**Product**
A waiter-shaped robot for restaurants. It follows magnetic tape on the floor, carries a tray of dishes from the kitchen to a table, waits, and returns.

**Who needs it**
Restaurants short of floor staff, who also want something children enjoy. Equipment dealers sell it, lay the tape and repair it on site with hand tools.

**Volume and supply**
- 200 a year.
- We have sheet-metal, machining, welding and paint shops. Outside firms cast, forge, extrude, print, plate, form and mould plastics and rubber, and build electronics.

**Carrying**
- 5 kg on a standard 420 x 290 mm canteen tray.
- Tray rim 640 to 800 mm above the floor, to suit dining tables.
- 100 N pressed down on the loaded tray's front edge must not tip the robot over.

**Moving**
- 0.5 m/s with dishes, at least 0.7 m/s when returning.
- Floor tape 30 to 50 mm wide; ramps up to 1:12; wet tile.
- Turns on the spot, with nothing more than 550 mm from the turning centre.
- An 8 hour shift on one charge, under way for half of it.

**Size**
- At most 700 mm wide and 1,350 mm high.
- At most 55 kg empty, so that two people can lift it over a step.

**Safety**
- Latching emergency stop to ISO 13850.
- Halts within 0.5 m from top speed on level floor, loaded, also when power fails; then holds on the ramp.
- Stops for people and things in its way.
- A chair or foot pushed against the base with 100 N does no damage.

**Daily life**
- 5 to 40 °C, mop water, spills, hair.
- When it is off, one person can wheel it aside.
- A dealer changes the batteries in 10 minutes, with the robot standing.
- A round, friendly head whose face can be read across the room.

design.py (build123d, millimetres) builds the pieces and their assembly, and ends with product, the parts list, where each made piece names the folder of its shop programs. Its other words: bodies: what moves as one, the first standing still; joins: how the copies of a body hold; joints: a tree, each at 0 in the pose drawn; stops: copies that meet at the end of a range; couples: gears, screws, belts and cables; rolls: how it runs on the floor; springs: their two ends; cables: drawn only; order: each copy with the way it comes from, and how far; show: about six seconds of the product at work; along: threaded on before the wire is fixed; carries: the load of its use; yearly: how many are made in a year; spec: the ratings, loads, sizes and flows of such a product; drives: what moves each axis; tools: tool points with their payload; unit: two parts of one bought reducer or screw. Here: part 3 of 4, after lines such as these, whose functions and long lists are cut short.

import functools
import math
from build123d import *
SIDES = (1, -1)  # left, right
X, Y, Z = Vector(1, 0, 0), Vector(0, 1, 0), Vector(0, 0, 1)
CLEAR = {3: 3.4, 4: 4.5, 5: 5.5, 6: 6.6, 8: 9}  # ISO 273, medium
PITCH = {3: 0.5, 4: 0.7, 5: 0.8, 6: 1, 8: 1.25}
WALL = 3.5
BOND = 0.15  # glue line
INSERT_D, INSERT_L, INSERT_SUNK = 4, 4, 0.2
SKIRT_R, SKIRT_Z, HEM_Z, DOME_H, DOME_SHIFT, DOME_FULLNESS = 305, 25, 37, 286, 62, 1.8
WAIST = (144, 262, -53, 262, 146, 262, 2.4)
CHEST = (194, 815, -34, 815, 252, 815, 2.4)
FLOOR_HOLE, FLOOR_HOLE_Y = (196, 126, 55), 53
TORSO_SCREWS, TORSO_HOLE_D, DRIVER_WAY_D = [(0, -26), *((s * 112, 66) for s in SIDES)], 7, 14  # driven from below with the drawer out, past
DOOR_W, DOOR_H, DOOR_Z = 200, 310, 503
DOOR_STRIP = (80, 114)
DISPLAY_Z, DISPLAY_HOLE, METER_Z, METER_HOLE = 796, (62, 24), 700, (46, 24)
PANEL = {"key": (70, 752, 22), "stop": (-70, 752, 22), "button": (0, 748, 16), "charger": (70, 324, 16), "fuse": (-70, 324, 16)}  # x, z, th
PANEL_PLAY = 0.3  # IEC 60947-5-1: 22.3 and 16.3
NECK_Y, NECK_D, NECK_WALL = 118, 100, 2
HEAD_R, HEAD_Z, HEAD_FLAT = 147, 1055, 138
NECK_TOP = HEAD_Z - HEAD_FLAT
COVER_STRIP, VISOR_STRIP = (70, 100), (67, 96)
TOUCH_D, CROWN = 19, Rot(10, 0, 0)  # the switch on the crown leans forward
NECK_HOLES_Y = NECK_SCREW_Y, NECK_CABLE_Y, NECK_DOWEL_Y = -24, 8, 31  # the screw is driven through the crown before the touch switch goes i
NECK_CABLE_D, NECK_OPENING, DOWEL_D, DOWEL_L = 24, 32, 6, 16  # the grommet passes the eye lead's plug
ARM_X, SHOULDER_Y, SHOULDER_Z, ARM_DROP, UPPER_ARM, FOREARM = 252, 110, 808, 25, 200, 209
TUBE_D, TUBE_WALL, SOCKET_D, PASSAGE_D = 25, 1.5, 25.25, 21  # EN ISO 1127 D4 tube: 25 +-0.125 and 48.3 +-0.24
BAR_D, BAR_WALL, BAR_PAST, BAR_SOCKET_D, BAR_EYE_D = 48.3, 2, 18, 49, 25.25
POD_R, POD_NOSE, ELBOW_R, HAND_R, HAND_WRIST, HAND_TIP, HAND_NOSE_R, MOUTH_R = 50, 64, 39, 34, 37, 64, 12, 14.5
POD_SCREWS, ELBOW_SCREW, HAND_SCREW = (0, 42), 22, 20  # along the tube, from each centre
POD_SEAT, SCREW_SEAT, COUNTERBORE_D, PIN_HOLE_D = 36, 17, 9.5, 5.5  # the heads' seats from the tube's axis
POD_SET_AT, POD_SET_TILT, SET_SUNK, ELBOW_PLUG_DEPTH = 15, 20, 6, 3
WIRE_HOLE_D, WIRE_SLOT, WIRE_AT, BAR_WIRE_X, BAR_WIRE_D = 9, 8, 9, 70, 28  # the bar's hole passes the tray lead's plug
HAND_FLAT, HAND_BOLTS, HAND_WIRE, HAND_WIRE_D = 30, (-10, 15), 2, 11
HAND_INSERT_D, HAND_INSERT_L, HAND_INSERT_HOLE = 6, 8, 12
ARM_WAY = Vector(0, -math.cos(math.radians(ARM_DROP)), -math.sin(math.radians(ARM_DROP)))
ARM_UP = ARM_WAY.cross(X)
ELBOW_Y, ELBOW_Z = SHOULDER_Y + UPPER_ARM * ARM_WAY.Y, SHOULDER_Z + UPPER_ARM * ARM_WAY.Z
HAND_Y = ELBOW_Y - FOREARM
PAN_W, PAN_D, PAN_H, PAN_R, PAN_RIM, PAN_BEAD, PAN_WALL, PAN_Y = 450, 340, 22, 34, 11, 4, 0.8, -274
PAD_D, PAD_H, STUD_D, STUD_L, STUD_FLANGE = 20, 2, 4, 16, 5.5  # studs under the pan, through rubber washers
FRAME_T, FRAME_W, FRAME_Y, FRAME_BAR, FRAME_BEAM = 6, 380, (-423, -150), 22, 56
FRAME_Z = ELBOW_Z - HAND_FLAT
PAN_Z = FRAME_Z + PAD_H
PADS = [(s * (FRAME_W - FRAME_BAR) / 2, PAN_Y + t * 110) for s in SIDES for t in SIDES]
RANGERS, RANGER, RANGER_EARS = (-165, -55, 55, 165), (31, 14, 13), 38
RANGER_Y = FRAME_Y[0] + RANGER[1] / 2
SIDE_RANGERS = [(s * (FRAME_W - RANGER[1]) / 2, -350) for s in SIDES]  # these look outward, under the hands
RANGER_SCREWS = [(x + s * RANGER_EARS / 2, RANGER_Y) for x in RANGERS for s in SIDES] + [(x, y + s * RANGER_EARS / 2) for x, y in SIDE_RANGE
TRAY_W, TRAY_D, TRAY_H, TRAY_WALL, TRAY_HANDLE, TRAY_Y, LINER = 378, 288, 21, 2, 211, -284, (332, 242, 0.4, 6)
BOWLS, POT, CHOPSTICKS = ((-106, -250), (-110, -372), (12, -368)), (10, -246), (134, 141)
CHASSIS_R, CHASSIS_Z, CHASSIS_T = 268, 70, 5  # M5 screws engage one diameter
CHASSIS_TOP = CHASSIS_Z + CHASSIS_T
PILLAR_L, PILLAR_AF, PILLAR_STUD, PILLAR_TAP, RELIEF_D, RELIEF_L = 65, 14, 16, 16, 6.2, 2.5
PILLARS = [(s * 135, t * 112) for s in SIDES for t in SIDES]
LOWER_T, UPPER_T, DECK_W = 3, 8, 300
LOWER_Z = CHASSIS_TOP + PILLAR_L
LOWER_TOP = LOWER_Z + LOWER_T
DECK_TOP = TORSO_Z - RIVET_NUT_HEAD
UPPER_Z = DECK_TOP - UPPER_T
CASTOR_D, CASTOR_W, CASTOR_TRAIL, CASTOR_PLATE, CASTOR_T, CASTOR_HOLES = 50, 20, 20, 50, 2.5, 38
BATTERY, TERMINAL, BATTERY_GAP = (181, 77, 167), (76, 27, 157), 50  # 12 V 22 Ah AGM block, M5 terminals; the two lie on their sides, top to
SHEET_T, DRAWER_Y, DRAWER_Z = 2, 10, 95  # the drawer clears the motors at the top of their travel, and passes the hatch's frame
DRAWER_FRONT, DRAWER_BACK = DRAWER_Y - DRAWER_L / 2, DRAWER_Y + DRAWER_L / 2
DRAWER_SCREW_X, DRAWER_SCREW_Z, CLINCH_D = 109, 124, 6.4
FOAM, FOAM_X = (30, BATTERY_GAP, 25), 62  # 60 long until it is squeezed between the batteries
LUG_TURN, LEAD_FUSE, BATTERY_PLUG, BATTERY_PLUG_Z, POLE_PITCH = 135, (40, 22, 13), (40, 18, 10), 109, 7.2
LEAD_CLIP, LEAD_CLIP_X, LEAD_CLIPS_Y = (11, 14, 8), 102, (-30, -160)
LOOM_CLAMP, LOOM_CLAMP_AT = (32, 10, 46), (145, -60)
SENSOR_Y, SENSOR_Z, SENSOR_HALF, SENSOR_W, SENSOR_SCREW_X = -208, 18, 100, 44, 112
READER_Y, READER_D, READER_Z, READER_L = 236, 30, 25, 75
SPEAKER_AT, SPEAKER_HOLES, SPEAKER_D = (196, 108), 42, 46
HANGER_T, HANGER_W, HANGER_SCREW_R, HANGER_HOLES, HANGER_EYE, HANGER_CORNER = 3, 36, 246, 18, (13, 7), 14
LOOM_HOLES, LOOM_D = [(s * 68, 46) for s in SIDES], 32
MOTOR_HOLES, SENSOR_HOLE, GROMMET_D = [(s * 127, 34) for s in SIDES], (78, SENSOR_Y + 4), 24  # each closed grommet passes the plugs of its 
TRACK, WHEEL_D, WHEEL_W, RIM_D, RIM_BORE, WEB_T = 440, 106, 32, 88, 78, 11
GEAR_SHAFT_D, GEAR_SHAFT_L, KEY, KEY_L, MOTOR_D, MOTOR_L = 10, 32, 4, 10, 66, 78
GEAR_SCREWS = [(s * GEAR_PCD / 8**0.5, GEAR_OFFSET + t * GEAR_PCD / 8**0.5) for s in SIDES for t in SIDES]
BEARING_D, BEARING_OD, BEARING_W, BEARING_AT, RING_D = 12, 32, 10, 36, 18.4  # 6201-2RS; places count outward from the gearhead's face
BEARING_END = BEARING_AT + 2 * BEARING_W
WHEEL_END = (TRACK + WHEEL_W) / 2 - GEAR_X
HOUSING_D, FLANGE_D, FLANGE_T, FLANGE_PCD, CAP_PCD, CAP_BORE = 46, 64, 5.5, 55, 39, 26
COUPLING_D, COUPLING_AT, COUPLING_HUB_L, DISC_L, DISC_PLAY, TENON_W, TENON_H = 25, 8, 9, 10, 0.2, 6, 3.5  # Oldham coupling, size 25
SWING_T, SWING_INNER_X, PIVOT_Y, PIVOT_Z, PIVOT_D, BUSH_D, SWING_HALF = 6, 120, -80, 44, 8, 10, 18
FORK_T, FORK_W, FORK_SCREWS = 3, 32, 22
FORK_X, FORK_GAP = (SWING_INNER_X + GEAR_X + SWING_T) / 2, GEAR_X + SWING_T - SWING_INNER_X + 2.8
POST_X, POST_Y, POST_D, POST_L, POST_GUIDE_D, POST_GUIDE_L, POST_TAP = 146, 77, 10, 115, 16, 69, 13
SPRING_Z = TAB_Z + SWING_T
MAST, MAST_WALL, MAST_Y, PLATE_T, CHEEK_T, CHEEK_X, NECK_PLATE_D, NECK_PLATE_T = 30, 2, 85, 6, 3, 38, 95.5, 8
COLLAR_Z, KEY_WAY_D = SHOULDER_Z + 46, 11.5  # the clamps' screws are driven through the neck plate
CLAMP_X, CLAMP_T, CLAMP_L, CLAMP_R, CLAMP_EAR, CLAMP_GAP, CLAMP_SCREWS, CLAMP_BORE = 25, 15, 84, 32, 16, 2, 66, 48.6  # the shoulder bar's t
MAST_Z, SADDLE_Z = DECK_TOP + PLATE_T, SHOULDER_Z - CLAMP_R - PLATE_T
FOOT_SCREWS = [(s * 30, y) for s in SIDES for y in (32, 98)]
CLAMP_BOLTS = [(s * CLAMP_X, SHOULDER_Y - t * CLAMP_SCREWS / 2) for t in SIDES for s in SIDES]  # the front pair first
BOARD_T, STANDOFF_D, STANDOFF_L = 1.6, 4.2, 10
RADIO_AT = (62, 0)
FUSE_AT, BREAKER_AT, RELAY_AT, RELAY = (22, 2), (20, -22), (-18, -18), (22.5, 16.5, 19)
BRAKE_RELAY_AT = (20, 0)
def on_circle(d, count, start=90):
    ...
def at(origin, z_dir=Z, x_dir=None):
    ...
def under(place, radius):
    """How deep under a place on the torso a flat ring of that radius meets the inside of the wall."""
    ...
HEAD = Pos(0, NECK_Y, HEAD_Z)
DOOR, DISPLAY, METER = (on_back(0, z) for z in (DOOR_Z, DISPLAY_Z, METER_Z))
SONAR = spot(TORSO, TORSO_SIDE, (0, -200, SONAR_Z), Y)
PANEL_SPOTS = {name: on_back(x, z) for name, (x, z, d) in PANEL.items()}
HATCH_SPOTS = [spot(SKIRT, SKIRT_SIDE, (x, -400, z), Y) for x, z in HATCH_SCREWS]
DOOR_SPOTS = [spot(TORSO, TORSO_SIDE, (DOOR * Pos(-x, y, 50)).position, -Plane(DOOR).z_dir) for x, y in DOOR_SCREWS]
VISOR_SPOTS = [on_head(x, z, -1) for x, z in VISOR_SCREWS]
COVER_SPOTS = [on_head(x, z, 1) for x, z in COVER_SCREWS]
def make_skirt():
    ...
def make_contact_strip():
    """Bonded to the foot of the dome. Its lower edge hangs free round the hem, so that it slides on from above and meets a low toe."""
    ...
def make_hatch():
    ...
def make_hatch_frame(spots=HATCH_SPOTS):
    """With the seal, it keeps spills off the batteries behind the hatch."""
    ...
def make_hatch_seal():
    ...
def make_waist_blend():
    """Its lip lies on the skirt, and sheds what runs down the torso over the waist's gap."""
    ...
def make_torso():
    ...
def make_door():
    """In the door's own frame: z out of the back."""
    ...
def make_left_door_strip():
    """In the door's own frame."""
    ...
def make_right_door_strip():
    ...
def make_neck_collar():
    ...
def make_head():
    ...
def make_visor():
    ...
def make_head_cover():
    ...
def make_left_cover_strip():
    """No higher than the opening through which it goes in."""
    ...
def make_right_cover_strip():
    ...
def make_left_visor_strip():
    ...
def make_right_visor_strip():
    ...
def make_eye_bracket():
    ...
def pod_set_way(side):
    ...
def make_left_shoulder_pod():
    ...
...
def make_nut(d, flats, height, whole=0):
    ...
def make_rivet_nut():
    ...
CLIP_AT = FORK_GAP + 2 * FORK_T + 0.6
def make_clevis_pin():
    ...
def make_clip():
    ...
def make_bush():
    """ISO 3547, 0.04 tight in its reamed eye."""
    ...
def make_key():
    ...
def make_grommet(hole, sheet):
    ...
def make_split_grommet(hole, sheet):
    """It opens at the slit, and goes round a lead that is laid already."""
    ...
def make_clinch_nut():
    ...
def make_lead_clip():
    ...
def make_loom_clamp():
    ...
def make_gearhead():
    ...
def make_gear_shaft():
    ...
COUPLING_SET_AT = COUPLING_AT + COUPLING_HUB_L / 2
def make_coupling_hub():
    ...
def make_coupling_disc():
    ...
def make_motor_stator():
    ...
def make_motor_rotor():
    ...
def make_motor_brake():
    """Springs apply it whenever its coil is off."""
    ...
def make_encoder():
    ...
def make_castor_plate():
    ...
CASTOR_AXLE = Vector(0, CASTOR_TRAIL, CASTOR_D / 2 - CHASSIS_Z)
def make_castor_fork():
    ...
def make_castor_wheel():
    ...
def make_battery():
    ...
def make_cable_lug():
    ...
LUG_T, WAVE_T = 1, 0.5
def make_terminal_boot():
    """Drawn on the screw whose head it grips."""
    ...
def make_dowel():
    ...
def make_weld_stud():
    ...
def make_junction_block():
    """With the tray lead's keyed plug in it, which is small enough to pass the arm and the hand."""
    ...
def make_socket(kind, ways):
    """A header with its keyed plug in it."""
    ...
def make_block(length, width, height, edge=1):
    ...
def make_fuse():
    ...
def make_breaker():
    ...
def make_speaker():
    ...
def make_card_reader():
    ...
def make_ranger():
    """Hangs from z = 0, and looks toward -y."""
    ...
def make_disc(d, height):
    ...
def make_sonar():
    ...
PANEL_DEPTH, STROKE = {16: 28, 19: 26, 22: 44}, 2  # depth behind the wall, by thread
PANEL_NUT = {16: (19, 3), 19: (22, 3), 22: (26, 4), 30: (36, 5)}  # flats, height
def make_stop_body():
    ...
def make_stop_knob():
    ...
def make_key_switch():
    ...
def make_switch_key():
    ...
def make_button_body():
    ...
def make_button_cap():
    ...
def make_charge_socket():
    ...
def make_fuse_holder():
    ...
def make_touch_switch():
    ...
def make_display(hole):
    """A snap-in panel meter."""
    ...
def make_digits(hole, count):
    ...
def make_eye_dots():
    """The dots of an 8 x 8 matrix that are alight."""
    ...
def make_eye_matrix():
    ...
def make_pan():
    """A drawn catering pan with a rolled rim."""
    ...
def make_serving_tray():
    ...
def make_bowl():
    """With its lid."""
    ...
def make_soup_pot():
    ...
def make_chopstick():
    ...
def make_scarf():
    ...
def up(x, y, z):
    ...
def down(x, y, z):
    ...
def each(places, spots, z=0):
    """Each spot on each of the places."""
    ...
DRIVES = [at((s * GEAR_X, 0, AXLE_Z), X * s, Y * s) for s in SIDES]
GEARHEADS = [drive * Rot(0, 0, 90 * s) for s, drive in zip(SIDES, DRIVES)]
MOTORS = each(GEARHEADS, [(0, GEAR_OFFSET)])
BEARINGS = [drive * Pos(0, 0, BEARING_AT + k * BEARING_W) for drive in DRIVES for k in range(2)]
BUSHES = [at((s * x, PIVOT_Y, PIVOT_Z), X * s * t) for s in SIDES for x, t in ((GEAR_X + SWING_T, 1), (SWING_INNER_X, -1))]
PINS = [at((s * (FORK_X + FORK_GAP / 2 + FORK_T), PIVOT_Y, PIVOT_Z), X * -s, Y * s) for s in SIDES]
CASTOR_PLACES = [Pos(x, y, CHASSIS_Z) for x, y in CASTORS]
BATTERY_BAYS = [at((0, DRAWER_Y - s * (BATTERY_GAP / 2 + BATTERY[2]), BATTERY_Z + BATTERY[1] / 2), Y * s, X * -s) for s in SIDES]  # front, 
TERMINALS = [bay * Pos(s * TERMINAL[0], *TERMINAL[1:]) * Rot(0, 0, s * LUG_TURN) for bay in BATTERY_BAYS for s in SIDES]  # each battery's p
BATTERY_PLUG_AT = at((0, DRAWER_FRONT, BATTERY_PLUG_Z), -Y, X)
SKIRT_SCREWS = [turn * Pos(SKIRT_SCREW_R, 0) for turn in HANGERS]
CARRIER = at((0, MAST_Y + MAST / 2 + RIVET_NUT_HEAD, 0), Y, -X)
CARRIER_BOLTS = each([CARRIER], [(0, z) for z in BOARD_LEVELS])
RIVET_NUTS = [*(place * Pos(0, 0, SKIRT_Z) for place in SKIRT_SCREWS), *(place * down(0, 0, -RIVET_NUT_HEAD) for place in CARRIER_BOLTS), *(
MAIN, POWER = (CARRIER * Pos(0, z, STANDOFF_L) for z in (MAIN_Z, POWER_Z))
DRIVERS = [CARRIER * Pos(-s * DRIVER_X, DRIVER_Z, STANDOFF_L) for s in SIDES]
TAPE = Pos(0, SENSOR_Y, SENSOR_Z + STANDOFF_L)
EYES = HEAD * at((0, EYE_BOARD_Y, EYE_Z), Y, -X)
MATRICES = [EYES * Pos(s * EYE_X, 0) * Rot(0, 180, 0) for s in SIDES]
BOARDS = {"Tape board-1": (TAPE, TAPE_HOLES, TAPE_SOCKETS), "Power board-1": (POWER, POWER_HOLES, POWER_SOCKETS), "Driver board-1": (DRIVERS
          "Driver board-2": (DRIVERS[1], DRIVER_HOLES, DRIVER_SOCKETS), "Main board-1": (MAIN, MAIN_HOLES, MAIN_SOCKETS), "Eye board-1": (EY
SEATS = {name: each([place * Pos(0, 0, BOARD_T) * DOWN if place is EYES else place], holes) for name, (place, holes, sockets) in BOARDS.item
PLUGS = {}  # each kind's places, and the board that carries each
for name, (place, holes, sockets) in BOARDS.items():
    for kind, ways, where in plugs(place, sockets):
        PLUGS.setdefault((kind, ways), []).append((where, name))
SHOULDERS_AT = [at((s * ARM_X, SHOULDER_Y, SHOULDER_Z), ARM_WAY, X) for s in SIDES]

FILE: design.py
ELBOWS = [at((s * ARM_X, ELBOW_Y, ELBOW_Z), -Y, X) for s in SIDES]
HANDS = [at((s * ARM_X, HAND_Y, ELBOW_Z), Y, X) for s in SIDES]
ARM_SCREWS = [place * at(centre + way * SCREW_SEAT, way) for places, centre, way in ((SHOULDERS_AT, Z * POD_SCREWS[1], Y), (ELBOWS, ELBOW_BEND * ELBOW_SCREW, X), (ELBOWS, Z * ELBOW_SCREW, X), (HANDS, Z * HAND_SCREW, -Y)) for place in places]
POD_SET_L, TUBE_GRIP = 25, 8  # a grommet's groove on a round wall
BAR_GROMMET = down(BAR_WIRE_X, SHOULDER_Y, SHOULDER_Z - BAR_D / 2 + TUBE_GRIP)
POD_SETS = [place * at(Z * POD_SET_AT + pod_set_way(s) * (TUBE_D / 2 + POD_SET_L), pod_set_way(s)) for s, place in zip(SIDES, SHOULDERS_AT)]
BEAM_Y, UNDER_FRAME = HAND_Y - HAND_WIRE, FRAME_Z - FRAME_T
RANGER_PLACES = [*(Pos(x, RANGER_Y, UNDER_FRAME) for x in RANGERS), *(Pos(x, y, UNDER_FRAME) * Rot(0, 0, math.copysign(90, x)) for x, y in SIDE_RANGERS)]
LOAD_SENSOR_D, LOAD_SENSOR_H = 18, PAD_H + 0.5  # its puck stands proud of the pads, and the pan's floor, which gives under the dishes, presses it
HAND_INSERTS = [down(s * ARM_X, HAND_Y - y, FRAME_Z) for s in SIDES for y in HAND_BOLTS]

COVER_PLACES = [*HATCH_SPOTS, *DOOR_SPOTS, *(HEAD * p for p in COVER_SPOTS)]
VISOR_PLACES = [HEAD * p for p in VISOR_SPOTS]
VISOR_SEAT = math.sqrt(HEAD_R**2 - (CLEAR[3] / 2) ** 2) - HEAD_R
TOUCH = HEAD * CROWN * Pos(0, 0, math.sqrt(HEAD_R**2 - ((TOUCH_D + PANEL_PLAY) / 2) ** 2))
TOUCH_NUT = HEAD * CROWN * down(0, 0, math.sqrt((HEAD_R - WALL) ** 2 - PANEL_NUT[TOUCH_D][0] ** 2 / 3))
PANEL_NUTS = {d: [place * down(0, 0, -under(place, PANEL_NUT[d][0] / 3**0.5)) for name, place in PANEL_SPOTS.items() if PANEL[name][2] == d] for d in (22, 16)}
ON_TRAY = PAN_Z + PAN_WALL + TRAY_WALL + LINER[2]

if __name__ == "__main__":
    cap, button = make_cap_screw, make_button_screw
    swing_bush, inner_ring, outer_ring = make_bush(), make_ring(BEARING_D, RING_D, BEARING_W), make_ring(RING_D + 0.1, BEARING_OD, BEARING_W)
    gearhead, gear_shaft, stator, rotor, encoder = make_gearhead(), make_gear_shaft(), make_motor_stator(), make_motor_rotor(), make_encoder()
    housing, bearing_cap, axle, spacer, key, hub, tyre = make_bearing_housing(), make_bearing_cap(), make_axle(), make_spacer(), make_key(), make_wheel_hub(), make_tyre()
    fork, pin, clip, post, spring, hanger, pillar = make_pivot_fork(), make_clevis_pin(), make_clip(), make_spring_post(), make_spring(), make_skirt_hanger(), make_pillar()
    castor_plate, castor_fork, castor_wheel = make_castor_plate(), make_castor_fork(), make_castor_wheel()
    strap, battery, cable_lug = make_battery_strap(), make_battery(), make_cable_lug()
    coupling_hub, coupling_disc, boot, stud, relay = make_coupling_hub(), make_coupling_disc(), make_terminal_boot(), make_weld_stud(), make_block(*RELAY)
    driver_board, cheek, upper_arm, forearm, elbow = make_driver_board(), make_cheek(), make_upper_arm(), make_forearm(), make_elbow_ball()
    standoff, insert, sunk_screw, rivet_nut = make_ring(3, STANDOFF_D, STANDOFF_L), make_ring(3, INSERT_D, INSERT_L, -INSERT_L), make_sunk_screw(), make_rivet_nut()
    wheel_washer, large_washer, pod_set, elbow_plug = make_ring(CLEAR[5], 18, 2), make_ring(CLEAR[6], 22, 2), make_set_screw(6, POD_SET_L), make_set_screw(8, 10)
    motor_grommet, loom_grommet, pad = make_grommet(GROMMET_D, LOWER_T), make_grommet(LOOM_D, UPPER_T), make_ring(6, PAD_D, PAD_H)
    foam, loom_clamp, bar_seat, bar_cap = make_block(*FOAM), make_loom_clamp(), make_bar_seat(), make_bar_cap()
    ranger, matrix, dots, bowl, chopstick = make_ranger(), make_eye_matrix(), make_eye_dots(), make_bowl(), make_chopstick()
    assembly = Compound(children=[
        Pos(0, 0, CHASSIS_Z) * make_chassis_plate(),  # Chassis plate-1
        *[place * castor_plate for place in CASTOR_PLACES],  # Castor plate
        *[place * castor_fork for place in CASTOR_PLACES],  # Castor fork
        *[place * at(CASTOR_AXLE, X) * castor_wheel for place in CASTOR_PLACES],  # Castor wheel
        *[down(x, y, CHASSIS_Z - CASTOR_T) * button(5, 8) for x, y in CASTOR_SCREWS],  # Castor screw
        Pos(0, SENSOR_Y) * make_sensor_bracket(),  # Sensor bracket-1
        *[down(x, y, CHASSIS_Z - SHEET_T) * button(4, 8) for x, y in SENSOR_SCREWS],  # Bracket screw
        Pos(*SENSOR_HOLE, CHASSIS_Z) * make_grommet(LOOM_D, CHASSIS_T),  # Sensor grommet-1
        Pos(0, READER_Y, READER_Z) * make_card_reader(),  # Card reader-1
        *[place * make_nut(READER_D, *PANEL_NUT[READER_D]) for place in (up(0, READER_Y, CHASSIS_TOP), down(0, READER_Y, CHASSIS_Z))],  # Reader nut
        Pos(*SPEAKER_AT, CHASSIS_TOP) * make_speaker(),  # Speaker-1
        *[up(x, y, CHASSIS_TOP + 2) * button(3, 6) for x, y in SPEAKER_SCREWS],  # Speaker screw
        *[turn * hanger for turn in HANGERS],  # Skirt hanger
        *[down(x, y, CHASSIS_Z - HANGER_T) * button(5, 8) for x, y in HANGER_SCREWS],  # Hanger screw
        *[down(s * FORK_X, PIVOT_Y, CHASSIS_Z) * fork for s in SIDES],  # Pivot fork
        *[down(x, y, CHASSIS_Z - FORK_T) * button(5, 8) for x, y in FORK_HOLES],  # Fork screw
        Pos() * make_left_swing_arm(),  # Left swing arm-1
        Pos() * make_right_swing_arm(),  # Right swing arm-1
        *[place * swing_bush for place in BUSHES],  # Pivot bush
        *[place * pin for place in PINS],  # Pivot pin

        *[place * Pos(0, 0, CLIP_AT) * clip for place in PINS],  # Pivot clip
        *[Pos(x, y, LOWER_Z - POST_L) * post for x, y in POSTS],  # Spring post
        *[Pos(x, y, SPRING_Z) * spring for x, y in POSTS],  # Spring
        *[down(x, y, LOWER_Z - POST_L) * wheel_washer for x, y in POSTS],  # Stop washer
        *[place * button(5, 12) for place in each([up(0, 0, LOWER_TOP)], POSTS) + [down(x, y, LOWER_Z - POST_L - 2) for x, y in POSTS]],  # Post screw
        *[place * gearhead for place in GEARHEADS],  # Gearhead
        *[place * gear_shaft for place in DRIVES],  # Gearhead shaft
        *[place * stator for place in MOTORS],  # Motor stator
        *[place * rotor for place in MOTORS],  # Motor rotor
        *[place * make_motor_brake() for place in MOTORS],  # Motor brake
        *[place * encoder for place in MOTORS],  # Encoder
        *[place * cap(5, 12) for place in each(GEARHEADS, GEAR_SCREWS, SWING_T)],  # Gearhead screw
        *[place * axle for place in DRIVES],  # Axle
        *[place * coupling_hub for place in DRIVES],  # Coupling hub
        *[place * at(Z * COUPLING_SET_AT - Y * (GEAR_SHAFT_D / 2 + 6), -Y) * make_set_screw(4, 6) for place in DRIVES],  # Coupling set screw
        *[place * coupling_disc for place in DRIVES],  # Coupling disc
        *[place * housing for place in DRIVES],  # Bearing housing
        *[place * cap(4, 10) for place in each(DRIVES, on_circle(FLANGE_PCD, 3), SWING_T + FLANGE_T)],  # Housing screw
        *[place * inner_ring for place in BEARINGS],  # Bearing inner ring
        *[place * outer_ring for place in BEARINGS],  # Bearing outer ring
        *[place * Pos(0, 0, BEARING_END) * bearing_cap for place in DRIVES],  # Bearing cap
        *[place * button(3, 6) for place in each(DRIVES, on_circle(CAP_PCD, 3), BEARING_END + SHEET_T)],  # Bearing cap screw
        *[place * Pos(0, 0, BEARING_END) * spacer for place in DRIVES],  # Spacer
        *[place * key for place in DRIVES],  # Wheel key
        *[place * hub for place in DRIVES],  # Wheel hub
        *[place * Pos(0, 0, WHEEL_END - WHEEL_W / 2) * tyre for place in DRIVES],  # Tyre
        *[place * Pos(0, 0, WHEEL_END) * wheel_washer for place in DRIVES],  # Wheel washer
        *[place * Pos(0, 0, WHEEL_END + 2) * cap(5, 12) for place in DRIVES],  # Wheel screw
        Pos() * make_battery_cradle(),  # Battery cradle-1
        *[place * battery for place in BATTERY_BAYS],  # Battery
        *[Pos(0, y) * strap for x, y in PILLARS[:2]],  # Battery strap
        *[up(s * FOAM_X, DRAWER_Y, BATTERY_Z) * foam for s in SIDES],  # Battery pad
        *[at((s * DRAWER_SCREW_X, NOSE_Y, DRAWER_SCREW_Z), Y) * make_clinch_nut() for s in SIDES],  # Cradle nut
        *[at((s * DRAWER_SCREW_X, DRAWER_FRONT, DRAWER_SCREW_Z), -Y) * button(5, 12) for s in SIDES],  # Cradle screw
        *[place * cable_lug for place in TERMINALS],  # Cable lug
        *[place * Pos(0, 0, LUG_T) * make_ring(5.3, 10, WAVE_T) for place in TERMINALS],  # Terminal washer
        *[place * Pos(0, 0, LUG_T + WAVE_T) * button(5, 8) for place in TERMINALS],  # Terminal screw
        *[place * Pos(0, 0, LUG_T + WAVE_T) * boot for place in TERMINALS],  # Terminal boot
        up(0, DRAWER_Y, BATTERY_Z) * make_block(*LEAD_FUSE, 4),  # Battery fuse-1
        BATTERY_PLUG_AT * make_block(*BATTERY_PLUG),  # Battery plug-1
        *[up(LEAD_CLIP_X, y, LOWER_TOP + SHEET_T) * make_lead_clip() for y in LEAD_CLIPS_Y],  # Lead clip
        *[Pos(x, y, z) * pillar for z in (CHASSIS_TOP, LOWER_TOP + SHEET_T) for x, y in PILLARS],  # Pillar
        *[down(x, y, CHASSIS_Z) * make_nut(8, *LOCK_NUT[8]) for x, y in PILLARS],  # Pillar nut
        Pos() * make_lower_deck(),  # Lower deck-1
        *[Pos(x, y, LOWER_Z) * motor_grommet for x, y in MOTOR_HOLES],  # Motor grommet
        *[Pos(s * LOOM_CLAMP_AT[0], LOOM_CLAMP_AT[1], LOWER_TOP) * loom_clamp for s in SIDES],  # Loom clamp
        Pos(0, 0, UPPER_Z) * make_upper_deck(),  # Upper deck-1
        *[Pos(x, y, UPPER_Z) * loom_grommet for x, y in LOOM_HOLES],  # Loom grommet
        *[up(x, y, DECK_TOP) * cap(8, 20) for x, y in PILLARS],  # Deck screw
        TAPE * make_tape_board(),  # Tape board-1
        POWER * make_power_board(),  # Power board-1
        *[place * driver_board for place in DRIVERS],  # Driver board
        MAIN * make_main_board(),  # Main board-1
        EYES * make_eye_board(),  # Eye board-1
        *[place * Pos(0, 0, -STANDOFF_L) * standoff for places in SEATS.values() for place in places],  # Standoff
        *[place * Pos(0, 0, BOARD_T) * button(3, 6) for places in SEATS.values() for place in places],  # Board screw
        *[place * make_socket("XH", 2) for place, board in PLUGS["XH", 2]],  # Plug XH2
        *[place * make_socket("XH", 3) for place, board in PLUGS["XH", 3]],  # Plug XH3
        *[place * make_socket("XH", 4) for place, board in PLUGS["XH", 4]],  # Plug XH4
        *[place * make_socket("XH", 5) for place, board in PLUGS["XH", 5]],  # Plug XH5
        *[place * make_socket("XH", 6) for place, board in PLUGS["XH", 6]],  # Plug XH6
        *[place * make_socket("XH", 8) for place, board in PLUGS["XH", 8]],  # Plug XH8
        *[place * make_socket("VH", 2) for place, board in PLUGS["VH", 2]],  # Plug VH2
        *[place * make_socket("VH", 3) for place, board in PLUGS["VH", 3]],  # Plug VH3
        *[place * make_socket("VH", 4) for place, board in PLUGS["VH", 4]],  # Plug VH4
        *[place * make_socket("VH", 5) for place, board in PLUGS["VH", 5]],  # Plug VH5
        *[place * make_socket("VH", 6) for place, board in PLUGS["VH", 6]],  # Plug VH6
        *[place * make_socket("VH", 8) for place, board in PLUGS["VH", 8]],  # Plug VH8
        *[place * make_socket("XT", 2) for place, board in PLUGS["XT", 2]],  # Plug XT2
        POWER * Pos(*FUSE_AT, BOARD_T) * make_fuse(),  # Main fuse-1
        POWER * Pos(*BREAKER_AT, BOARD_T) * make_breaker(),  # Breaker-1
        POWER * Pos(*RELAY_AT, BOARD_T) * relay,  # Drive relay-1
        *[place * Pos(*BRAKE_RELAY_AT, BOARD_T) * Rot(0, 0, 90) * relay for place in DRIVERS],  # Brake relay
        MAIN * Pos(*RADIO_AT, BOARD_T) * make_block(15, 28, 5),  # Radio-1
        Pos(0, 0, DECK_TOP) * make_mast_foot(),  # Mast foot-1
        *[up(x, y, MAST_Z) * cap(6, 16) for x, y in FOOT_SCREWS],  # Foot screw
        Pos(0, MAST_Y, MAST_Z) * make_mast(),  # Mast-1
        at((PLATE_T / 2, MAST_Y - MAST / 2, MAST_Z), -X, -Y) * make_gusset(),  # Gusset-1
        Pos(0, 0, SADDLE_Z) * make_saddle(),  # Saddle-1
        *[at((x, SHOULDER_Y, SHOULDER_Z), X, Y) * cheek for x in (CHEEK_X, -CHEEK_X - CHEEK_T)],  # Cheek
        Pos(0, NECK_Y, NECK_TOP - NECK_PLATE_T) * make_neck_plate(),  # Neck plate-1
        Pos(0, NECK_Y + NECK_DOWEL_Y, NECK_TOP - NECK_PLATE_T) * make_dowel(),  # Neck dowel-1
        CARRIER * make_board_carrier(),  # Board carrier-1
        *[place * Pos(0, 0, SHEET_T) * button(6, 16) for place in CARRIER_BOLTS],  # Carrier screw
        Pos() * make_skirt(),  # Skirt-1
        Pos() * make_contact_strip(),  # Contact strip-1
        *[place * rivet_nut for place in RIVET_NUTS],  # Rivet nut
        *[place * down(0, 0, HANGER_Z) * large_washer for place in SKIRT_SCREWS],  # Skirt washer
        *[place * down(0, 0, HANGER_Z - 2) * button(6, 20) for place in SKIRT_SCREWS],  # Skirt screw
        Pos() * make_hatch_frame(),  # Hatch frame-1
        Pos() * make_hatch(),  # Hatch-1
        Pos() * make_hatch_seal(),  # Hatch seal-1
        Pos() * make_torso(),  # Torso-1
        Pos() * make_waist_blend(),  # Waist blend-1
        *[down(x, y, UPPER_Z) * button(6, 20) for x, y in TORSO_SCREWS],  # Torso screw
        DOOR * make_left_door_strip(),  # Left door strip-1
        DOOR * make_right_door_strip(),  # Right door strip-1
        DOOR * make_door(),  # Door-1
        Pos(0, NECK_Y, COLLAR_Z) * make_neck_collar(),  # Neck collar-1
        PANEL_SPOTS["key"] * make_key_switch(),  # Key switch-1
        PANEL_SPOTS["key"] * make_switch_key(),  # Switch key-1
        PANEL_SPOTS["stop"] * make_stop_body(),  # Emergency stop-1
        PANEL_SPOTS["stop"] * make_stop_knob(),  # Stop knob-1
        PANEL_SPOTS["button"] * make_button_body(),  # Table button-1
        PANEL_SPOTS["button"] * make_button_cap(),  # Button cap-1
        PANEL_SPOTS["charger"] * make_charge_socket(),  # Charge socket-1
        PANEL_SPOTS["fuse"] * make_fuse_holder(),  # Charge fuse-1
        *[place * make_nut(22, *PANEL_NUT[22]) for place in PANEL_NUTS[22]],  # Large panel nut
        *[place * make_nut(16, *PANEL_NUT[16]) for place in PANEL_NUTS[16]],  # Small panel nut
        DISPLAY * make_display(DISPLAY_HOLE),  # Table display-1
        DISPLAY * make_digits(DISPLAY_HOLE, 4),  # Table digits-1
        METER * make_display(METER_HOLE),  # Battery meter-1
        METER * make_digits(METER_HOLE, 3),  # Meter digits-1
        SONAR * make_sonar(),  # Sonar-1
        at((0, SHOULDER_Y, SHOULDER_Z), X, Y) * make_shoulder_bar(),  # Shoulder bar-1
        *[at((s * CLAMP_X - CLAMP_T / 2, SHOULDER_Y, SHOULDER_Z), X, -Y) * bar_seat for s in SIDES],  # Bar seat
        *[at((s * CLAMP_X - CLAMP_T / 2, SHOULDER_Y, SHOULDER_Z), X, Y) * bar_cap for s in SIDES],  # Bar cap
        *[up(x, y, SHOULDER_Z + CLAMP_EAR) * cap(6, 55) for x, y in CLAMP_BOLTS],  # Clamp screw
        up(CLAMP_X, SHOULDER_Y, SHOULDER_Z + CLAMP_R) * cap(6, 16),  # Level screw-1
        BAR_GROMMET * make_grommet(BAR_WIRE_D, TUBE_GRIP),  # Bar grommet-1
        SHOULDERS_AT[0] * make_left_shoulder_pod(),  # Left shoulder pod-1
        SHOULDERS_AT[1] * make_right_shoulder_pod(),  # Right shoulder pod-1
        *[place * Rot(0, 0, 180 * k) * upper_arm for k, place in enumerate(SHOULDERS_AT)],  # Upper arm
        *[place * at(Y * POD_SEAT, Y) * cap(5, 70) for place in SHOULDERS_AT],  # Shoulder screw
        *[place * pod_set for place in POD_SETS],  # Shoulder set screw
        *[place * elbow for place in ELBOWS],  # Elbow ball
        *[place * at(Y * (ELBOW_R - ELBOW_PLUG_DEPTH), Y) * elbow_plug for place in ELBOWS],  # Elbow plug
        *[place * forearm for place in ELBOWS],  # Forearm
        HANDS[0] * make_left_hand(),  # Left hand-1
        HANDS[1] * make_right_hand(),  # Right hand-1
        *[place * cap(5, 40) for place in ARM_SCREWS],  # Arm screw
        Pos(0, 0, UNDER_FRAME) * make_tray_frame(),  # Tray frame-1
        *[place * make_ring(5, HAND_INSERT_D, HAND_INSERT_L, -HAND_INSERT_L) for place in HAND_INSERTS],  # Hand insert
        *[place * Pos(0, 0, FRAME_T) * button(5, 16) for place in HAND_INSERTS],  # Frame screw
        down(ARM_X, BEAM_Y, FRAME_Z) * make_split_grommet(WIRE_HOLE_D, FRAME_T),  # Hand grommet-1
        *[up(x, y, FRAME_Z) * pad for x, y in PADS],  # Tray pad
        Pos(0, BEAM_Y, FRAME_Z) * make_disc(LOAD_SENSOR_D, LOAD_SENSOR_H),  # Load sensor-1
        down(0, BEAM_Y, UNDER_FRAME) * make_junction_block(),  # Junction block-1
        *[place * ranger for place in RANGER_PLACES],  # Ranger
        *[down(x, y, UNDER_FRAME - 2) * button(3, 6) for x, y in RANGER_SCREWS],  # Ranger screw
        Pos(0, PAN_Y, PAN_Z) * make_pan(),  # Pan-1
        *[up(x, y, PAN_Z) * stud for x, y in PADS],  # Pan stud
        *[down(x, y, UNDER_FRAME) * make_nut(STUD_D, *LOCK_NUT[STUD_D]) for x, y in PADS],  # Pan nut
        HEAD * make_head(),  # Head-1
        HEAD * make_eye_bracket(),  # Eye bracket-1
        *[place * matrix for place in MATRICES],  # Eye matrix
        *[place * dots for place in MATRICES],  # Eye dots
        HEAD * up(0, NECK_SCREW_Y, WALL + SHEET_T - HEAD_FLAT) * cap(8, 16),  # Head screw-1
        Pos(0, NECK_Y + NECK_CABLE_Y, NECK_TOP - NECK_PLATE_T) * make_grommet(NECK_CABLE_D, NECK_PLATE_T),  # Neck grommet-1
        TOUCH * make_touch_switch(),  # Touch switch-1
        TOUCH_NUT * make_nut(TOUCH_D, *PANEL_NUT[TOUCH_D]),  # Touch switch nut-1
        HEAD * make_left_cover_strip(),  # Left cover strip-1
        HEAD * make_right_cover_strip(),  # Right cover strip-1
        HEAD * make_left_visor_strip(),  # Left visor strip-1
        HEAD * make_right_visor_strip(),  # Right visor strip-1
        HEAD * make_head_cover(),  # Head cover-1
        HEAD * make_visor(),  # Visor-1
        *[place * Pos(0, 0, -WALL - BOND - INSERT_SUNK) * insert for place in COVER_PLACES + VISOR_PLACES],  # Insert
        *[place * sunk_screw for place in COVER_PLACES],  # Cover screw
        *[place * Pos(0, 0, VISOR_SEAT) * button(3, 10) for place in VISOR_PLACES],  # Visor screw
        Pos(0, TRAY_Y, PAN_Z + PAN_WALL) * make_serving_tray(),  # Serving tray-1
        Pos(0, TRAY_Y, ON_TRAY - LINER[2]) * make_block(*LINER),  # Tray liner-1
        *[Pos(x, y, ON_TRAY) * bowl for x, y in BOWLS],  # Bowl
        Pos(*POT, ON_TRAY) * make_soup_pot(),  # Soup pot-1
        *[Pos(x, TRAY_Y, ON_TRAY) * chopstick for x in CHOPSTICKS],  # Chopstick
        Pos() * make_scarf(),  # Scarf-1
    ])


# ---------------------------------------------------------------- the product

def copies(name, *numbers):
    """copies("Pin", 4) are Pin-1 to Pin-4, and copies("Pin", 3, 4) Pin-3 and Pin-4."""
    first, last = (1, *numbers)[-2:]
    return [f"{name}-{k}" for k in range(first, last + 1)]


def side(name, k, count=1):
    """The copies on the left (k = 0) or the right drive."""
    return copies(name, k * count + 1, (k + 1) * count)


def xyz(v):
    return [round(c, 3) + 0.0 for c in Vector(v)]


def put(names, way=Z, travel=40):
    return {"put": [names] if isinstance(names, str) else names, "from": xyz(way), "travel": travel}


def along(name, numbers, places, travel, sign=1):
    """Each of these copies comes along its own z."""
    return [put(f"{name}-{k}", Plane(places[k - 1]).z_dir * sign, travel) for k in numbers]


def fed(name, place, first, middle, way_out):
    """A copy inside a shell: it leaves its place by the first move, goes to the middle, and from there out."""
    return {"put": [name], "path": [xyz(first), xyz(Vector(middle) - place.position - first), xyz(way_out)]}


def group(name, first, *steps):
    return {"group": name, "steps": [{"put": [first]}, *steps]}


def made(names, material, finish, **more):
    return {name: {"folder": name.lower().replace(" ", "_"), "material": material, "finish": finish, **more} for name in names.split(", ")}


def bought(names, what, finish=None, material=None, grams=None, **more):
    return {name: {"bought": what, **({"finish": finish, "material": material, "grams": grams} if finish else {}), **more} for name in names.split(", ")}


def thread(male, d, start, end, pitch=None):
    return {"male": male, "d": d, "pitch": pitch or PITCH[d], "from": xyz(start), "to": xyz(end)}


def panel_part(name, what, finish, material, grams, d):
    return bought(name, what, finish, material, grams, threads=[thread(True, d, Z * 0, Z * -12, 1)])


def panel_nut(name, d, pitch=1):
    flats, height, grams = *PANEL_NUT[d], {16: 2.8, 19: 3.4, 22: 7, 30: 17}[d]
    return bought(name, f"panel nut M{d} x {pitch}, {flats} across flats", "nickel", "brass C360", grams, threads=[thread(False, d, Z * 0, Z * height, pitch)])


def grommet(name, hole, grams, kind="rubber"):
    return bought(name, f"{kind} grommet for a {hole} mm hole", "black rubber", "rubber", grams)


SIDE_NAMES = ("left", "right")
SILVER, STEEL, PAINTED, ALLOY, STAINLESS, BLACK = "silver paint", "mild steel S235", "dark grey paint", "aluminium 5052-H32", "stainless steel 304", "black plastic"
GEARMOTOR = "geared DC motor 24 V 25 W, with 80 mm 20:1 spur gearbox, spring-applied brake of 0.1 N m and Hall encoder"
PLUG_NAMES = {"XH": "JST XH header and keyed plug, {} ways, 3 A", "VH": "JST VH header and keyed plug, {} ways, 10 A", "XT": "Amass XT30 header and keyed plug, {} ways, 15 A"}
CASTOR = "swivel castor 50 mm, polyurethane, 40 kg"
STOP, KEY_SWITCH, BUTTON = "emergency stop button 22 mm, latching, normally closed, 24 V 3 A", "key switch 22 mm, three positions, the last with spring return, 24 V 5 A", "push button 16 mm, 24 V 1 A"
LED_MATRIX, TABLE_DISPLAY, VOLTMETER = "LED matrix 8 x 8, 60 mm, red, row cathode", "LED panel display 4 digits, serial, 5 V 0.4 W", "LED panel voltmeter 3 digits, 24 V 0.3 W"

PIECES = {
    **made("Skirt, Torso", "PVC", SILVER), **made("Head", "PVC", SILVER, inside="black plastic"),
    **made("Hatch, Door, Head cover", "ABS", SILVER), **made("Visor", "acrylic", "black smoked clear"), **made("Neck collar", "aluminium 6061-T6", SILVER),
    **made("Hatch frame", "ABS", "dark grey plastic"), **made("Left door strip, Right door strip, Left cover strip, Right cover strip, Left visor strip, Right visor strip", "PA12", "dark grey plastic"), **made("Waist blend", "rubber NBR", "silver plastic"),
    **made("Left shoulder pod, Right shoulder pod, Elbow ball, Left hand, Right hand", "ABS", SILVER),
    **made("Upper arm, Forearm", STAINLESS, "polished stainless steel"), **made("Shoulder bar", STAINLESS, "stainless steel"), **made("Tray frame", "aluminium 6061-T6", "anodised aluminium"),
    **made("Chassis plate, Left swing arm, Right swing arm, Pivot fork, Skirt hanger, Mast foot, Mast, Gusset, Saddle, Cheek, Neck plate", STEEL, PAINTED),
    **made("Lower deck, Upper deck, Sensor bracket, Battery strap, Board carrier, Bearing cap", ALLOY, "aluminium"), **made("Battery cradle", ALLOY, "anodised aluminium"),
    **made("Eye bracket", ALLOY, "black paint"),
    **made("Pillar", "free-cutting steel 11SMnPb30", "zinc steel", threads=[thread(True, 8, Z * -RELIEF_L, Z * -PILLAR_STUD), thread(False, 8, Z * PILLAR_L, Z * (PILLAR_L - PILLAR_TAP))]),
    **made("Spring post", "free-cutting steel 11SMnPb30", "zinc steel", threads=[thread(False, 5, Z * 0, Z * POST_TAP), thread(False, 5, Z * POST_L, Z * (POST_L - POST_TAP))]),
    **made("Spring", "spring steel", "zinc steel"), **made("Axle", "stainless steel 303", "stainless steel"), **made("Spacer", "stainless steel 303", "stainless steel"),
    **made("Bearing housing, Wheel hub, Bar seat, Bar cap", "aluminium 6061-T6", "aluminium"), **made("Tyre", "rubber NBR", "dark grey rubber"),
    **made("Main board, Power board, Driver board, Tape board", "FR4", "green plastic"), **made("Eye board", "FR4", "black plastic"),

    **bought("Gearhead", GEARMOTOR, "aluminium", "aluminium A380", 550, threads=[thread(False, 5, (x, y, 0), (x, y, -12)) for x, y in GEAR_SCREWS]),
    **bought("Gearhead shaft", GEARMOTOR, "steel", "steel C45", 60), **bought("Motor stator", GEARMOTOR, "black paint", STEEL, 900),
    **bought("Motor rotor", GEARMOTOR, "copper", STEEL, 350), **bought("Motor brake", GEARMOTOR, "zinc steel", STEEL, 220), **bought("Encoder", GEARMOTOR, BLACK, "ABS", 30),
    **bought("Coupling hub", "Oldham coupling hub, size 25, bore 10 with keyway, 6 N m", "aluminium", "aluminium 6061-T6", 12, threads=[thread(False, 4, (0, -COUPLING_D / 2, COUPLING_SET_AT), (0, -GEAR_SHAFT_D / 2, COUPLING_SET_AT))]),
    **bought("Coupling disc", "Oldham torque disc, size 25, through-bored, 6 N m", BLACK, "acetal (POM)", 4),
    **bought("Bearing inner ring", "BEARING 6201"), **bought("Bearing outer ring", "BEARING 6201"),
    **bought("Castor plate", CASTOR, "zinc steel", STEEL, 60), **bought("Castor fork", CASTOR, "zinc steel", STEEL, 60), **bought("Castor wheel", CASTOR, "dark grey rubber", "PA6", 40),
    **bought("Battery", "sealed lead-acid battery 12 V 22 Ah, AGM", BLACK, "ABS", 6200, threads=[thread(False, 5, (s * TERMINAL[0], *TERMINAL[1:]), (s * TERMINAL[0], TERMINAL[1], TERMINAL[2] - 10)) for s in SIDES]),
    **bought("Battery fuse", "sealed in-line holder with blade fuse 15 A, on a self-adhesive pad", BLACK, "PA6", 14), **bought("Terminal boot", "insulating boot for an M5 terminal", "black rubber", "rubber", 0.6),
    **bought("Cable lug", "insulated right-angle ring terminal M5 for 1.5 mm2", "tin", "copper", 2), **bought("Terminal washer", "DIN137 M5"), **bought("Battery pad", "EPDM foam block 60 x 30 x 25, self-adhesive", "black rubber", "foam", 6),
    **bought("Battery plug", "Amass XT60 keyed in-line plug and socket, 30 A, in a self-adhesive clip", "yellow plastic", "PA6", 10), **bought("Lead clip", "cable clip on a self-adhesive foot", "white plastic", "PA6", 0.7),
    **bought("Pivot bush", "flanged plain bush 8 x 10 x 5.5", "bronze", "sintered bronze", 2), **bought("Pivot pin", "clevis pin 8 x 65 with clip groove", "zinc steel", "steel C45", 27), **bought("Pivot clip", "DIN6799 6"),
    **bought("Wheel key", "parallel key DIN 6885 A 4 x 4 x 10", "steel", "steel C45", 1.2),
    **bought("Wheel washer, Stop washer", "washer ISO 7094 M5", "zinc steel", STEEL, 3.6), **bought("Skirt washer", "washer ISO 7094 M6", "zinc steel", STEEL, 5.4),
    **bought("Rivet nut", "rivet nut M6, flat head", "zinc steel", STEEL, 4, threads=[thread(False, 6, Z * 5, Z * 13)]), **bought("Standoff", "STANDOFF M3x10"), **bought("Cradle nut", "CLINCH M5"), **bought("Insert", "INSERT M3x4"), **bought("Hand insert", "INSERT M5x8"), **bought("Neck dowel", "ISO2338 6x16"),
    **bought("Tray pad", "rubber washer 6 x 20 x 2, self-adhesive", "black rubber", "rubber EPDM", 0.7), **bought("Hatch seal", "closed-cell EPDM foam tape 4 x 2, self-adhesive", "black rubber", "foam", 1),
    **bought("Contact strip", "hollow rubber contact strip 15 x 28, closed to a ring, with a chain of normally closed contacts, 24 V 1 A", "black rubber", "rubber", 400),
    **bought("Pan stud", "weld stud ISO 13918 PT M4 x 16, stainless", "stainless steel", STAINLESS, 1.6, threads=[thread(True, STUD_D, Z * -1.5, Z * -STUD_L)]),
    **grommet("Motor grommet", GROMMET_D, 2), **grommet("Sensor grommet, Loom grommet", LOOM_D, 4), **grommet("Neck grommet", NECK_CABLE_D, 2.8), **grommet("Bar grommet", BAR_WIRE_D, 3.6), **grommet("Hand grommet", WIRE_HOLE_D, 0.4, "split rubber"),
    **bought("Loom clamp", "releasable cable clamp on a self-adhesive foot", "white plastic", "PA6", 5),
    "Visor screw": {"bought": "ISO7380 M3x10", "finish": "stainless steel"}, "Cover screw": {"bought": "ISO10642 M3x10", "finish": "stainless steel"},
    # Screws that go into tapped metal have a thread-locking patch (DIN 267-28), except at the battery's terminals; those in ABS are set with a threadlocker for plastics
    **{name: {"bought": what} for what, names in {
        "ISO7380 M3x6": ("Speaker screw", "Bearing cap screw", "Board screw", "Ranger screw"), "ISO7380 M4x8": ("Bracket screw",),
        "ISO7380 M5x8": ("Castor screw", "Hanger screw", "Fork screw", "Terminal screw"), "ISO7380 M5x12": ("Post screw", "Cradle screw"), "ISO7380 M5x16": ("Frame screw",),
        "ISO7380 M6x16": ("Carrier screw",), "ISO7380 M6x20": ("Skirt screw", "Torso screw"),
        "ISO4762 M4x10": ("Housing screw",), "ISO4762 M5x12": ("Gearhead screw", "Wheel screw"), "ISO4762 M5x40": ("Arm screw",), "ISO4762 M5x70": ("Shoulder screw",),
        "ISO4762 M6x16": ("Foot screw", "Level screw"), "ISO4762 M6x55": ("Clamp screw",), "ISO4762 M8x16": ("Head screw",), "ISO4762 M8x20": ("Deck screw",),
        "ISO4026 M4x6": ("Coupling set screw",), "ISO4026 M6x25": ("Shoulder set screw",), "ISO4026 M8x10": ("Elbow plug",), "ISO10511 M4": ("Pan nut",), "ISO7040 M8": ("Pillar nut",)}.items() for name in names},
    **{k: v for kind, ways in PLUGS for k, v in bought(f"Plug {kind}{ways}", PLUG_NAMES[kind].format(ways), "white plastic", "PA6", ways / 2).items()},
    **bought("Main fuse", "blade fuse 10 A in its holder", "red plastic", "PA6", 5), **bought("Breaker", "thermal circuit breaker 7 A, board mount", BLACK, "PA6", 12),
    **bought("Drive relay, Brake relay", "relay Omron G5LE-1, changeover, 24 V coil, 10 A", BLACK, "PBT-GF30", 12), **bought("Radio", "radio module 433 MHz 20 dBm, serial, 5 V 0.5 W", "blue plastic", "FR4", 3),
    **bought("Card reader", "RFID reader 125 kHz, M30 barrel, serial, 5 V 0.4 W", "nickel", "brass C360", 110, threads=[thread(True, READER_D, Z * 1, Z * (READER_L - 8), 1.5)]), **panel_nut("Reader nut", READER_D, 1.5),
    **bought("Speaker", "loudspeaker 53 mm 8 ohm 3 W, shielded", "black paint", STEEL, 60),
    **panel_part("Key switch", KEY_SWITCH, "chrome", "zinc", 40, 22), **bought("Switch key", KEY_SWITCH, BLACK, "ABS", 8),
    **panel_part("Emergency stop", STOP, "yellow plastic", "PA6", 30, 22), **bought("Stop knob", STOP, "red plastic", "PA6", 12),
    **panel_part("Table button", BUTTON, "chrome", "brass C360", 14, 16), **bought("Button cap", BUTTON, "#701820 plastic", "PC", 1),
    **panel_part("Charge socket", "charging socket GX16, 2 pins, 30 V 5 A, with dust flap", BLACK, "zinc", 20, 16), **panel_part("Charge fuse", "panel fuse holder with fuse 5 x 20, 4 A", BLACK, "PA6", 10, 16),
    **panel_part("Touch switch", "piezo touch switch 19 mm, 5 V 0.1 W", "dark grey paint", "aluminium 6061-T6", 15, TOUCH_D),
    **panel_nut("Large panel nut", 22), **panel_nut("Small panel nut", 16), **panel_nut("Touch switch nut", TOUCH_D),
    **bought("Table display", TABLE_DISPLAY, BLACK, "ABS", 22), **bought("Table digits", TABLE_DISPLAY, "red plastic", "PC", 2), **bought("Battery meter", VOLTMETER, BLACK, "ABS", 16), **bought("Meter digits", VOLTMETER, "red plastic", "PC", 2),
    **bought("Eye matrix", LED_MATRIX, BLACK, "PC", 24), **bought("Eye dots", LED_MATRIX, "#ff1030 plastic", "PC", 6),
    **bought("Sonar", "ultrasonic range sensor 40 kHz, 0.02 to 4 m, 5 V 0.1 W", "aluminium", "aluminium 6061-T6", 9), **bought("Ranger", "infrared range sensor 0.1 to 0.8 m, 5 V 0.15 W", BLACK, "ABS", 4),
    **bought("Load sensor", "force-sensing resistor 18 mm with rubber puck, self-adhesive, 5 V", "black rubber", "rubber", 1), **bought("Junction block", "sensor junction block, 7 ways, two of them joined by diodes, with keyed 8-way micro plug, self-adhesive", BLACK, "ABS", 18),
    **bought("Pan", "stainless catering pan 450 x 340 x 22", "polished stainless steel", STAINLESS, 1150),

    **bought("Serving tray", "serving tray 420 x 290", "#4a2a24 plastic", "PP", 260, prop=True), **bought("Bowl", "rice bowl with lid", "white plastic", "melamine", 180, prop=True),
    **bought("Soup pot", "soup pot with lid", "white plastic", "melamine", 200, prop=True), **bought("Chopstick", "chopstick 240 mm", BLACK, "melamine", 8, prop=True),
    **bought("Tray liner", "paper tray liner", "#e4e8dc paint", "card", 20, prop=True), **bought("Scarf", "knitted scarf", "#e0bc18 fabric", "fabric", 160),
}

SEATED = dict(zip(SEATS, [sum(map(len, list(SEATS.values())[:k])) for k in range(len(SEATS))]))  # standoffs before each board's
MAST_BOARDS = ("Power board-1", "Driver board-1", "Driver board-2", "Main board-1")
BOARD_BASES = {"Tape board-1": "Sensor bracket-1", **dict.fromkeys(MAST_BOARDS, "Board carrier-1"), "Eye board-1": "Eye bracket-1"}
SOLDERED = {board: [f"Plug {kind}{ways}-{k + 1}" for (kind, ways), places in PLUGS.items() for k, (place, name) in enumerate(places) if name == board] for board in BOARDS}
SOLDERED["Power board-1"] += ["Main fuse-1", "Breaker-1", "Drive relay-1"]
SOLDERED["Main board-1"] += ["Radio-1"]
for k in (1, 2):
    SOLDERED[f"Driver board-{k}"] += [f"Brake relay-{k}"]
DOOR_STRIPS, COVER_STRIPS, VISOR_STRIPS = ([f"{name.title()} {what} strip-1" for name in SIDE_NAMES] for what in ("door", "cover", "visor"))
INSERT_HOMES = [home for homes, count in ((["Hatch frame-1"], 4), (DOOR_STRIPS, 3), (COVER_STRIPS + VISOR_STRIPS, 2)) for home in homes for _ in range(count)]
INSERT_PLACES = COVER_PLACES + VISOR_PLACES
BACK, TORSO_LEAN = Plane(DOOR).z_dir, Vector(0, (CHEST[2] + CHEST[4] - WAIST[2] - WAIST[4]) / 2, CHEST[1] - WAIST[1]).normalized()
BY_THE_FLOOR, BY_THE_COVER = ((0, FLOOR_HOLE_Y, DOOR_Z), Z * -DOOR_Z), (HEAD.position, Y * 250)  # ways into the torso and the head


def on_board(name, board):
    return copies(name, SEATED[board] + 1, SEATED[board] + len(SEATS[board]))


def standoffs_in(board):
    return put(on_board("Standoff", board), -Plane(SEATS[board][0]).z_dir, 15)


def board_built(board, *more):
    return group(board, board, put(SOLDERED[board], Plane(BOARDS[board][0]).z_dir, 10), *more)


def board_on(board, travel=30):
    way = Plane(SEATS[board][0]).z_dir
    return [put("@" + board, way, travel), put(on_board("Board screw", board), way, 10)]


def with_inserts(name):
    return group(name, name, *along("Insert", [k + 1 for k, home in enumerate(INSERT_HOMES) if home == name], INSERT_PLACES, 8))


def drive_unit(k):
    out, name = X * SIDES[k], SIDE_NAMES[k]
    return [
        group(f"{name} wheel", f"Wheel hub-{k + 1}", put(side("Tyre", k), -out)),
        group(f"{name} axle", f"Axle-{k + 1}", *[put([f"Bearing inner ring-{n}", f"Bearing outer ring-{n}"], out, 45) for n in (2 * k + 1, 2 * k + 2)]),
        group(f"{name} bearings", f"Bearing housing-{k + 1}", put(f"@{name} axle", out, 45), put(side("Bearing cap", k), out, 25), put(side("Bearing cap screw", k, 3), out, 10)),
        group(f"{name} drive", f"{name.title()} swing arm-1", *along("Pivot bush", (2 * k + 1, 2 * k + 2), BUSHES, 10),
              put([f"{piece}-{k + 1}" for piece in ("Gearhead", "Gearhead shaft", "Motor stator", "Motor rotor", "Motor brake", "Encoder")], -out), put(side("Gearhead screw", k, 4), out, 15),
              put(side("Coupling hub", k), out), put(side("Coupling set screw", k), -Z, 10), put(side("Coupling disc", k), out, 20),
              put(f"@{name} bearings", out), put(side("Housing screw", k, 3), out, 50), put(side("Spacer", k), out, 25), put(side("Wheel key", k), Z, 10),
              put(f"@{name} wheel", out), put(side("Wheel washer", k), out, 10), put(side("Wheel screw", k), out, 15)),
    ]


def battery_unit(k):
    """With its lugs."""
    return group(f"battery {k + 1}", f"Battery-{k + 1}", *[put(side(piece, k, 2), Y * SIDES[k], 20) for piece in ("Cable lug", "Terminal washer", "Terminal screw", "Terminal boot")])


def head_strips(names, across, way):
    """Each goes through the middle of the rear opening, sideways, and along the way onto its edge."""
    return [{"put": [f"@{name}"], "path": [xyz(Y * -way * 30), xyz(X * -s * sum(across) / 2), xyz(Y * 2 * HEAD_R)]} for s, name in zip(SIDES, names)]


def panel_steps():
    parts = {"key": ["Key switch-1", "Switch key-1"], "stop": ["Emergency stop-1", "Stop knob-1"], "button": ["Table button-1", "Button cap-1"], "charger": ["Charge socket-1"], "fuse": ["Charge fuse-1"]}
    return [*[put(names, Plane(PANEL_SPOTS[name]).z_dir, 50) for name, names in parts.items()],
            *[fed(f"{name} panel nut-{k}", place, Plane(place).z_dir * (PANEL_DEPTH[d] + 4), *BY_THE_FLOOR) for name, d in (("Large", 22), ("Small", 16)) for k, place in enumerate(PANEL_NUTS[d], 1)]]


ORDER = [
    *drive_unit(0), *drive_unit(1), battery_unit(0), battery_unit(1),
    *[board_built(board) for board in BOARDS if board != "Eye board-1"],
    board_built("Eye board-1", *[put([f"Eye matrix-{k}", f"Eye dots-{k}"], -Y, 10) for k in (1, 2)]),
    group("tape sensor", "Sensor bracket-1", standoffs_in("Tape board-1"), *board_on("Tape board-1", 50)),
    group("lower deck", "Lower deck-1", put(copies("Cradle nut", 2), Y, 10), put(copies("Motor grommet", 2) + copies("Loom clamp", 2), Z, 10), put(copies("Spring post", 2), -Z, 10), put(copies("Post screw", 2), Z, 15)),
    group("drawer", "Battery cradle-1", put(["Battery fuse-1", *copies("Lead clip", 2)], Z, 10), put("Battery plug-1", -Y, 10), put(copies("Battery pad", 2), Z, 60), put("@battery 1", Z, 60), put("@battery 2", Z, 90)),
    group("upper deck", "Upper deck-1", put(copies("Loom grommet", 2), Z, 10)),
    group("mast", "Mast foot-1", put("Mast-1"), put("Gusset-1", -Y), put("Saddle-1"), put("Cheek-1", X), put("Cheek-2", -X), put("Neck plate-1"), put("Neck dowel-1", Z, 20)),
    group("carrier", "Board carrier-1", *map(standoffs_in, MAST_BOARDS)),
    *[with_inserts(name) for name in dict.fromkeys(INSERT_HOMES)],
    group("hatch", "Hatch-1", put("Hatch seal-1", Y, 10)),
    group("pan", "Pan-1", put(copies("Pan stud", 4), -Z, 10)),
    *[group(f"{name} hand", f"{name.title()} hand-1", put(side("Hand insert", k, 2), -Z, 10)) for k, name in enumerate(SIDE_NAMES)],
    group("skirt", "Skirt-1", put(copies("Rivet nut", 4), -Z, 20), put("@Hatch frame-1", Y, 40), put("Contact strip-1")),
    group("torso", "Torso-1", *[fed(f"@{strip}", DOOR * Pos(-s * sum(DOOR_STRIP) / 2, 0, -25), BACK * -30, *BY_THE_FLOOR) for s, strip in zip(SIDES, DOOR_STRIPS)],
          put("Waist blend-1", -TORSO_LEAN, 120), put(copies("Rivet nut", 8, 10), -Z, 20), *panel_steps(),
          put(["Table display-1", "Table digits-1"], BACK, 20), put(["Battery meter-1", "Meter digits-1"], BACK, 20), put("Sonar-1", -Plane(SONAR).z_dir, 20)),
    group("tray frame", "Tray frame-1", put(copies("Tray pad", 4) + ["Load sensor-1"], Z, 10), put(copies("Ranger", 6) + ["Junction block-1"], -Z, 20), put(copies("Ranger screw", 12), -Z, 20)),
    group("eyes", "Eye bracket-1", standoffs_in("Eye board-1"), *board_on("Eye board-1")),
    group("head", "Head-1", *head_strips(VISOR_STRIPS, VISOR_STRIP, -1), *head_strips(COVER_STRIPS, COVER_STRIP, 1), put("Visor-1", -Y), *along("Visor screw", range(1, 5), VISOR_PLACES, 12)),
    {"put": ["Chassis plate-1"]},
    *[put([f"{piece}-{k}" for piece in ("Castor plate", "Castor fork", "Castor wheel")], -Z) for k in range(1, 5)], put(copies("Castor screw", 16), -Z, 6),
    put("Sensor grommet-1", Z, 10), put("@tape sensor", -Z), put(copies("Bracket screw", 4), -Z, 10),
    put("Card reader-1", -Z, 80), put("Reader nut-1"), put("Reader nut-2", -Z, 50), put("Speaker-1"), put(copies("Speaker screw", 4), Z, 25),
    put(copies("Skirt hanger", 4), -Z), put(copies("Hanger screw", 8), -Z, 10), put(copies("Pivot fork", 2), -Z), put(copies("Fork screw", 4), -Z),
    put(copies("Pillar", 4), Z, 20), put(copies("Pillar nut", 4), -Z, 15), put("@lower deck", Z, 190), put(copies("Battery strap", 2)), put(copies("Pillar", 5, 8), Z, 20),
    put(copies("Spring", 2), -Z, 120), put("@left drive", -Z, 120), put("@right drive", -Z, 120), *along("Pivot pin", (1, 2), PINS, 70, -1), put(copies("Pivot clip", 2), -Z, 20),
    put(copies("Stop washer", 2), -Z, 10), put(copies("Post screw", 3, 4), -Z, 15), put("@upper deck"), put(copies("Deck screw", 4), Z, 20),
    put("@mast"), put(copies("Foot screw", 4), Z, 22), put(copies("Rivet nut", 5, 7), Y, 15), put("@carrier", Y), put(copies("Carrier screw", 3), Y, 20),
    *[step for board in MAST_BOARDS for step in board_on(board)],
    put("Neck grommet-1", Z, 15), put(copies("Bar seat", 2), Y, 90), put(copies("Bar cap", 2), Y, 90), put(copies("Clamp screw", 2), Z, 160),
    {"put": ["@skirt"], "path": [[0, 0, 400], [0, 20, 0], [0, 0, 500]]}, put(copies("Skirt washer", 4), -Z, 10), put(copies("Skirt screw", 4), -Z, 22),
    {"put": ["@torso"], "path": [[0, 0, 50], [0, 10, 50], [0, 50, 0], [0, 0, 620]]}, put(copies("Torso screw", 3), -Z, UPPER_Z),
    put("Shoulder bar-1", X, 2 * (ARM_X + BAR_PAST)), put("Level screw-1", Z, 110), put(copies("Clamp screw", 3, 4), Z, 160), put("Neck collar-1", Z, 70),
    # The tray's lead is pushed down the bar plug first, and its other end is hooked out through the pod's mouth; tubes, elbow and hand are threaded over it one by one
    fed("Bar grommet-1", BAR_GROMMET, Z * -20, (BAR_WIRE_X / 2, 160, 640), Y * 200), put("Left shoulder pod-1", X, 75), put("Upper arm-1", ARM_WAY, 95), put("Right shoulder pod-1", -X, 75), put("Upper arm-2", ARM_WAY, 95),
    put(copies("Shoulder screw", 2) + copies("Arm screw", 2), ARM_UP, 90), *along("Shoulder set screw", (1, 2), POD_SETS, 40),
    put(copies("Elbow ball", 2), ARM_WAY), put(copies("Forearm", 2), -Y), *along("Arm screw", range(3, 7), ARM_SCREWS, 60),
    put("@left hand", -Y), put("@right hand", -Y), put(copies("Arm screw", 7, 8), Z, 50), put(copies("Elbow plug", 2), Z, 15),
    put("@pan", -Y, 260), put("@tray frame", -Z), put(copies("Frame screw", 4), -Z, 20), put(copies("Pan nut", 4), -Z, 15), put("Hand grommet-1", -Z, 20),
    put("@head"), {"put": ["@eyes"], "path": [[0, 0, 55], [0, 250, 0]]}, put("Head screw-1", Z, 2 * HEAD_R + 10),
    put("Touch switch-1", Plane(TOUCH).z_dir, 30), fed("Touch switch nut-1", TOUCH_NUT, Plane(TOUCH).z_dir * -30, *BY_THE_COVER),
    put("@drawer", -Y, DRAWER_BACK + SKIRT_R), put(copies("Cradle screw", 2), -Y, 120),
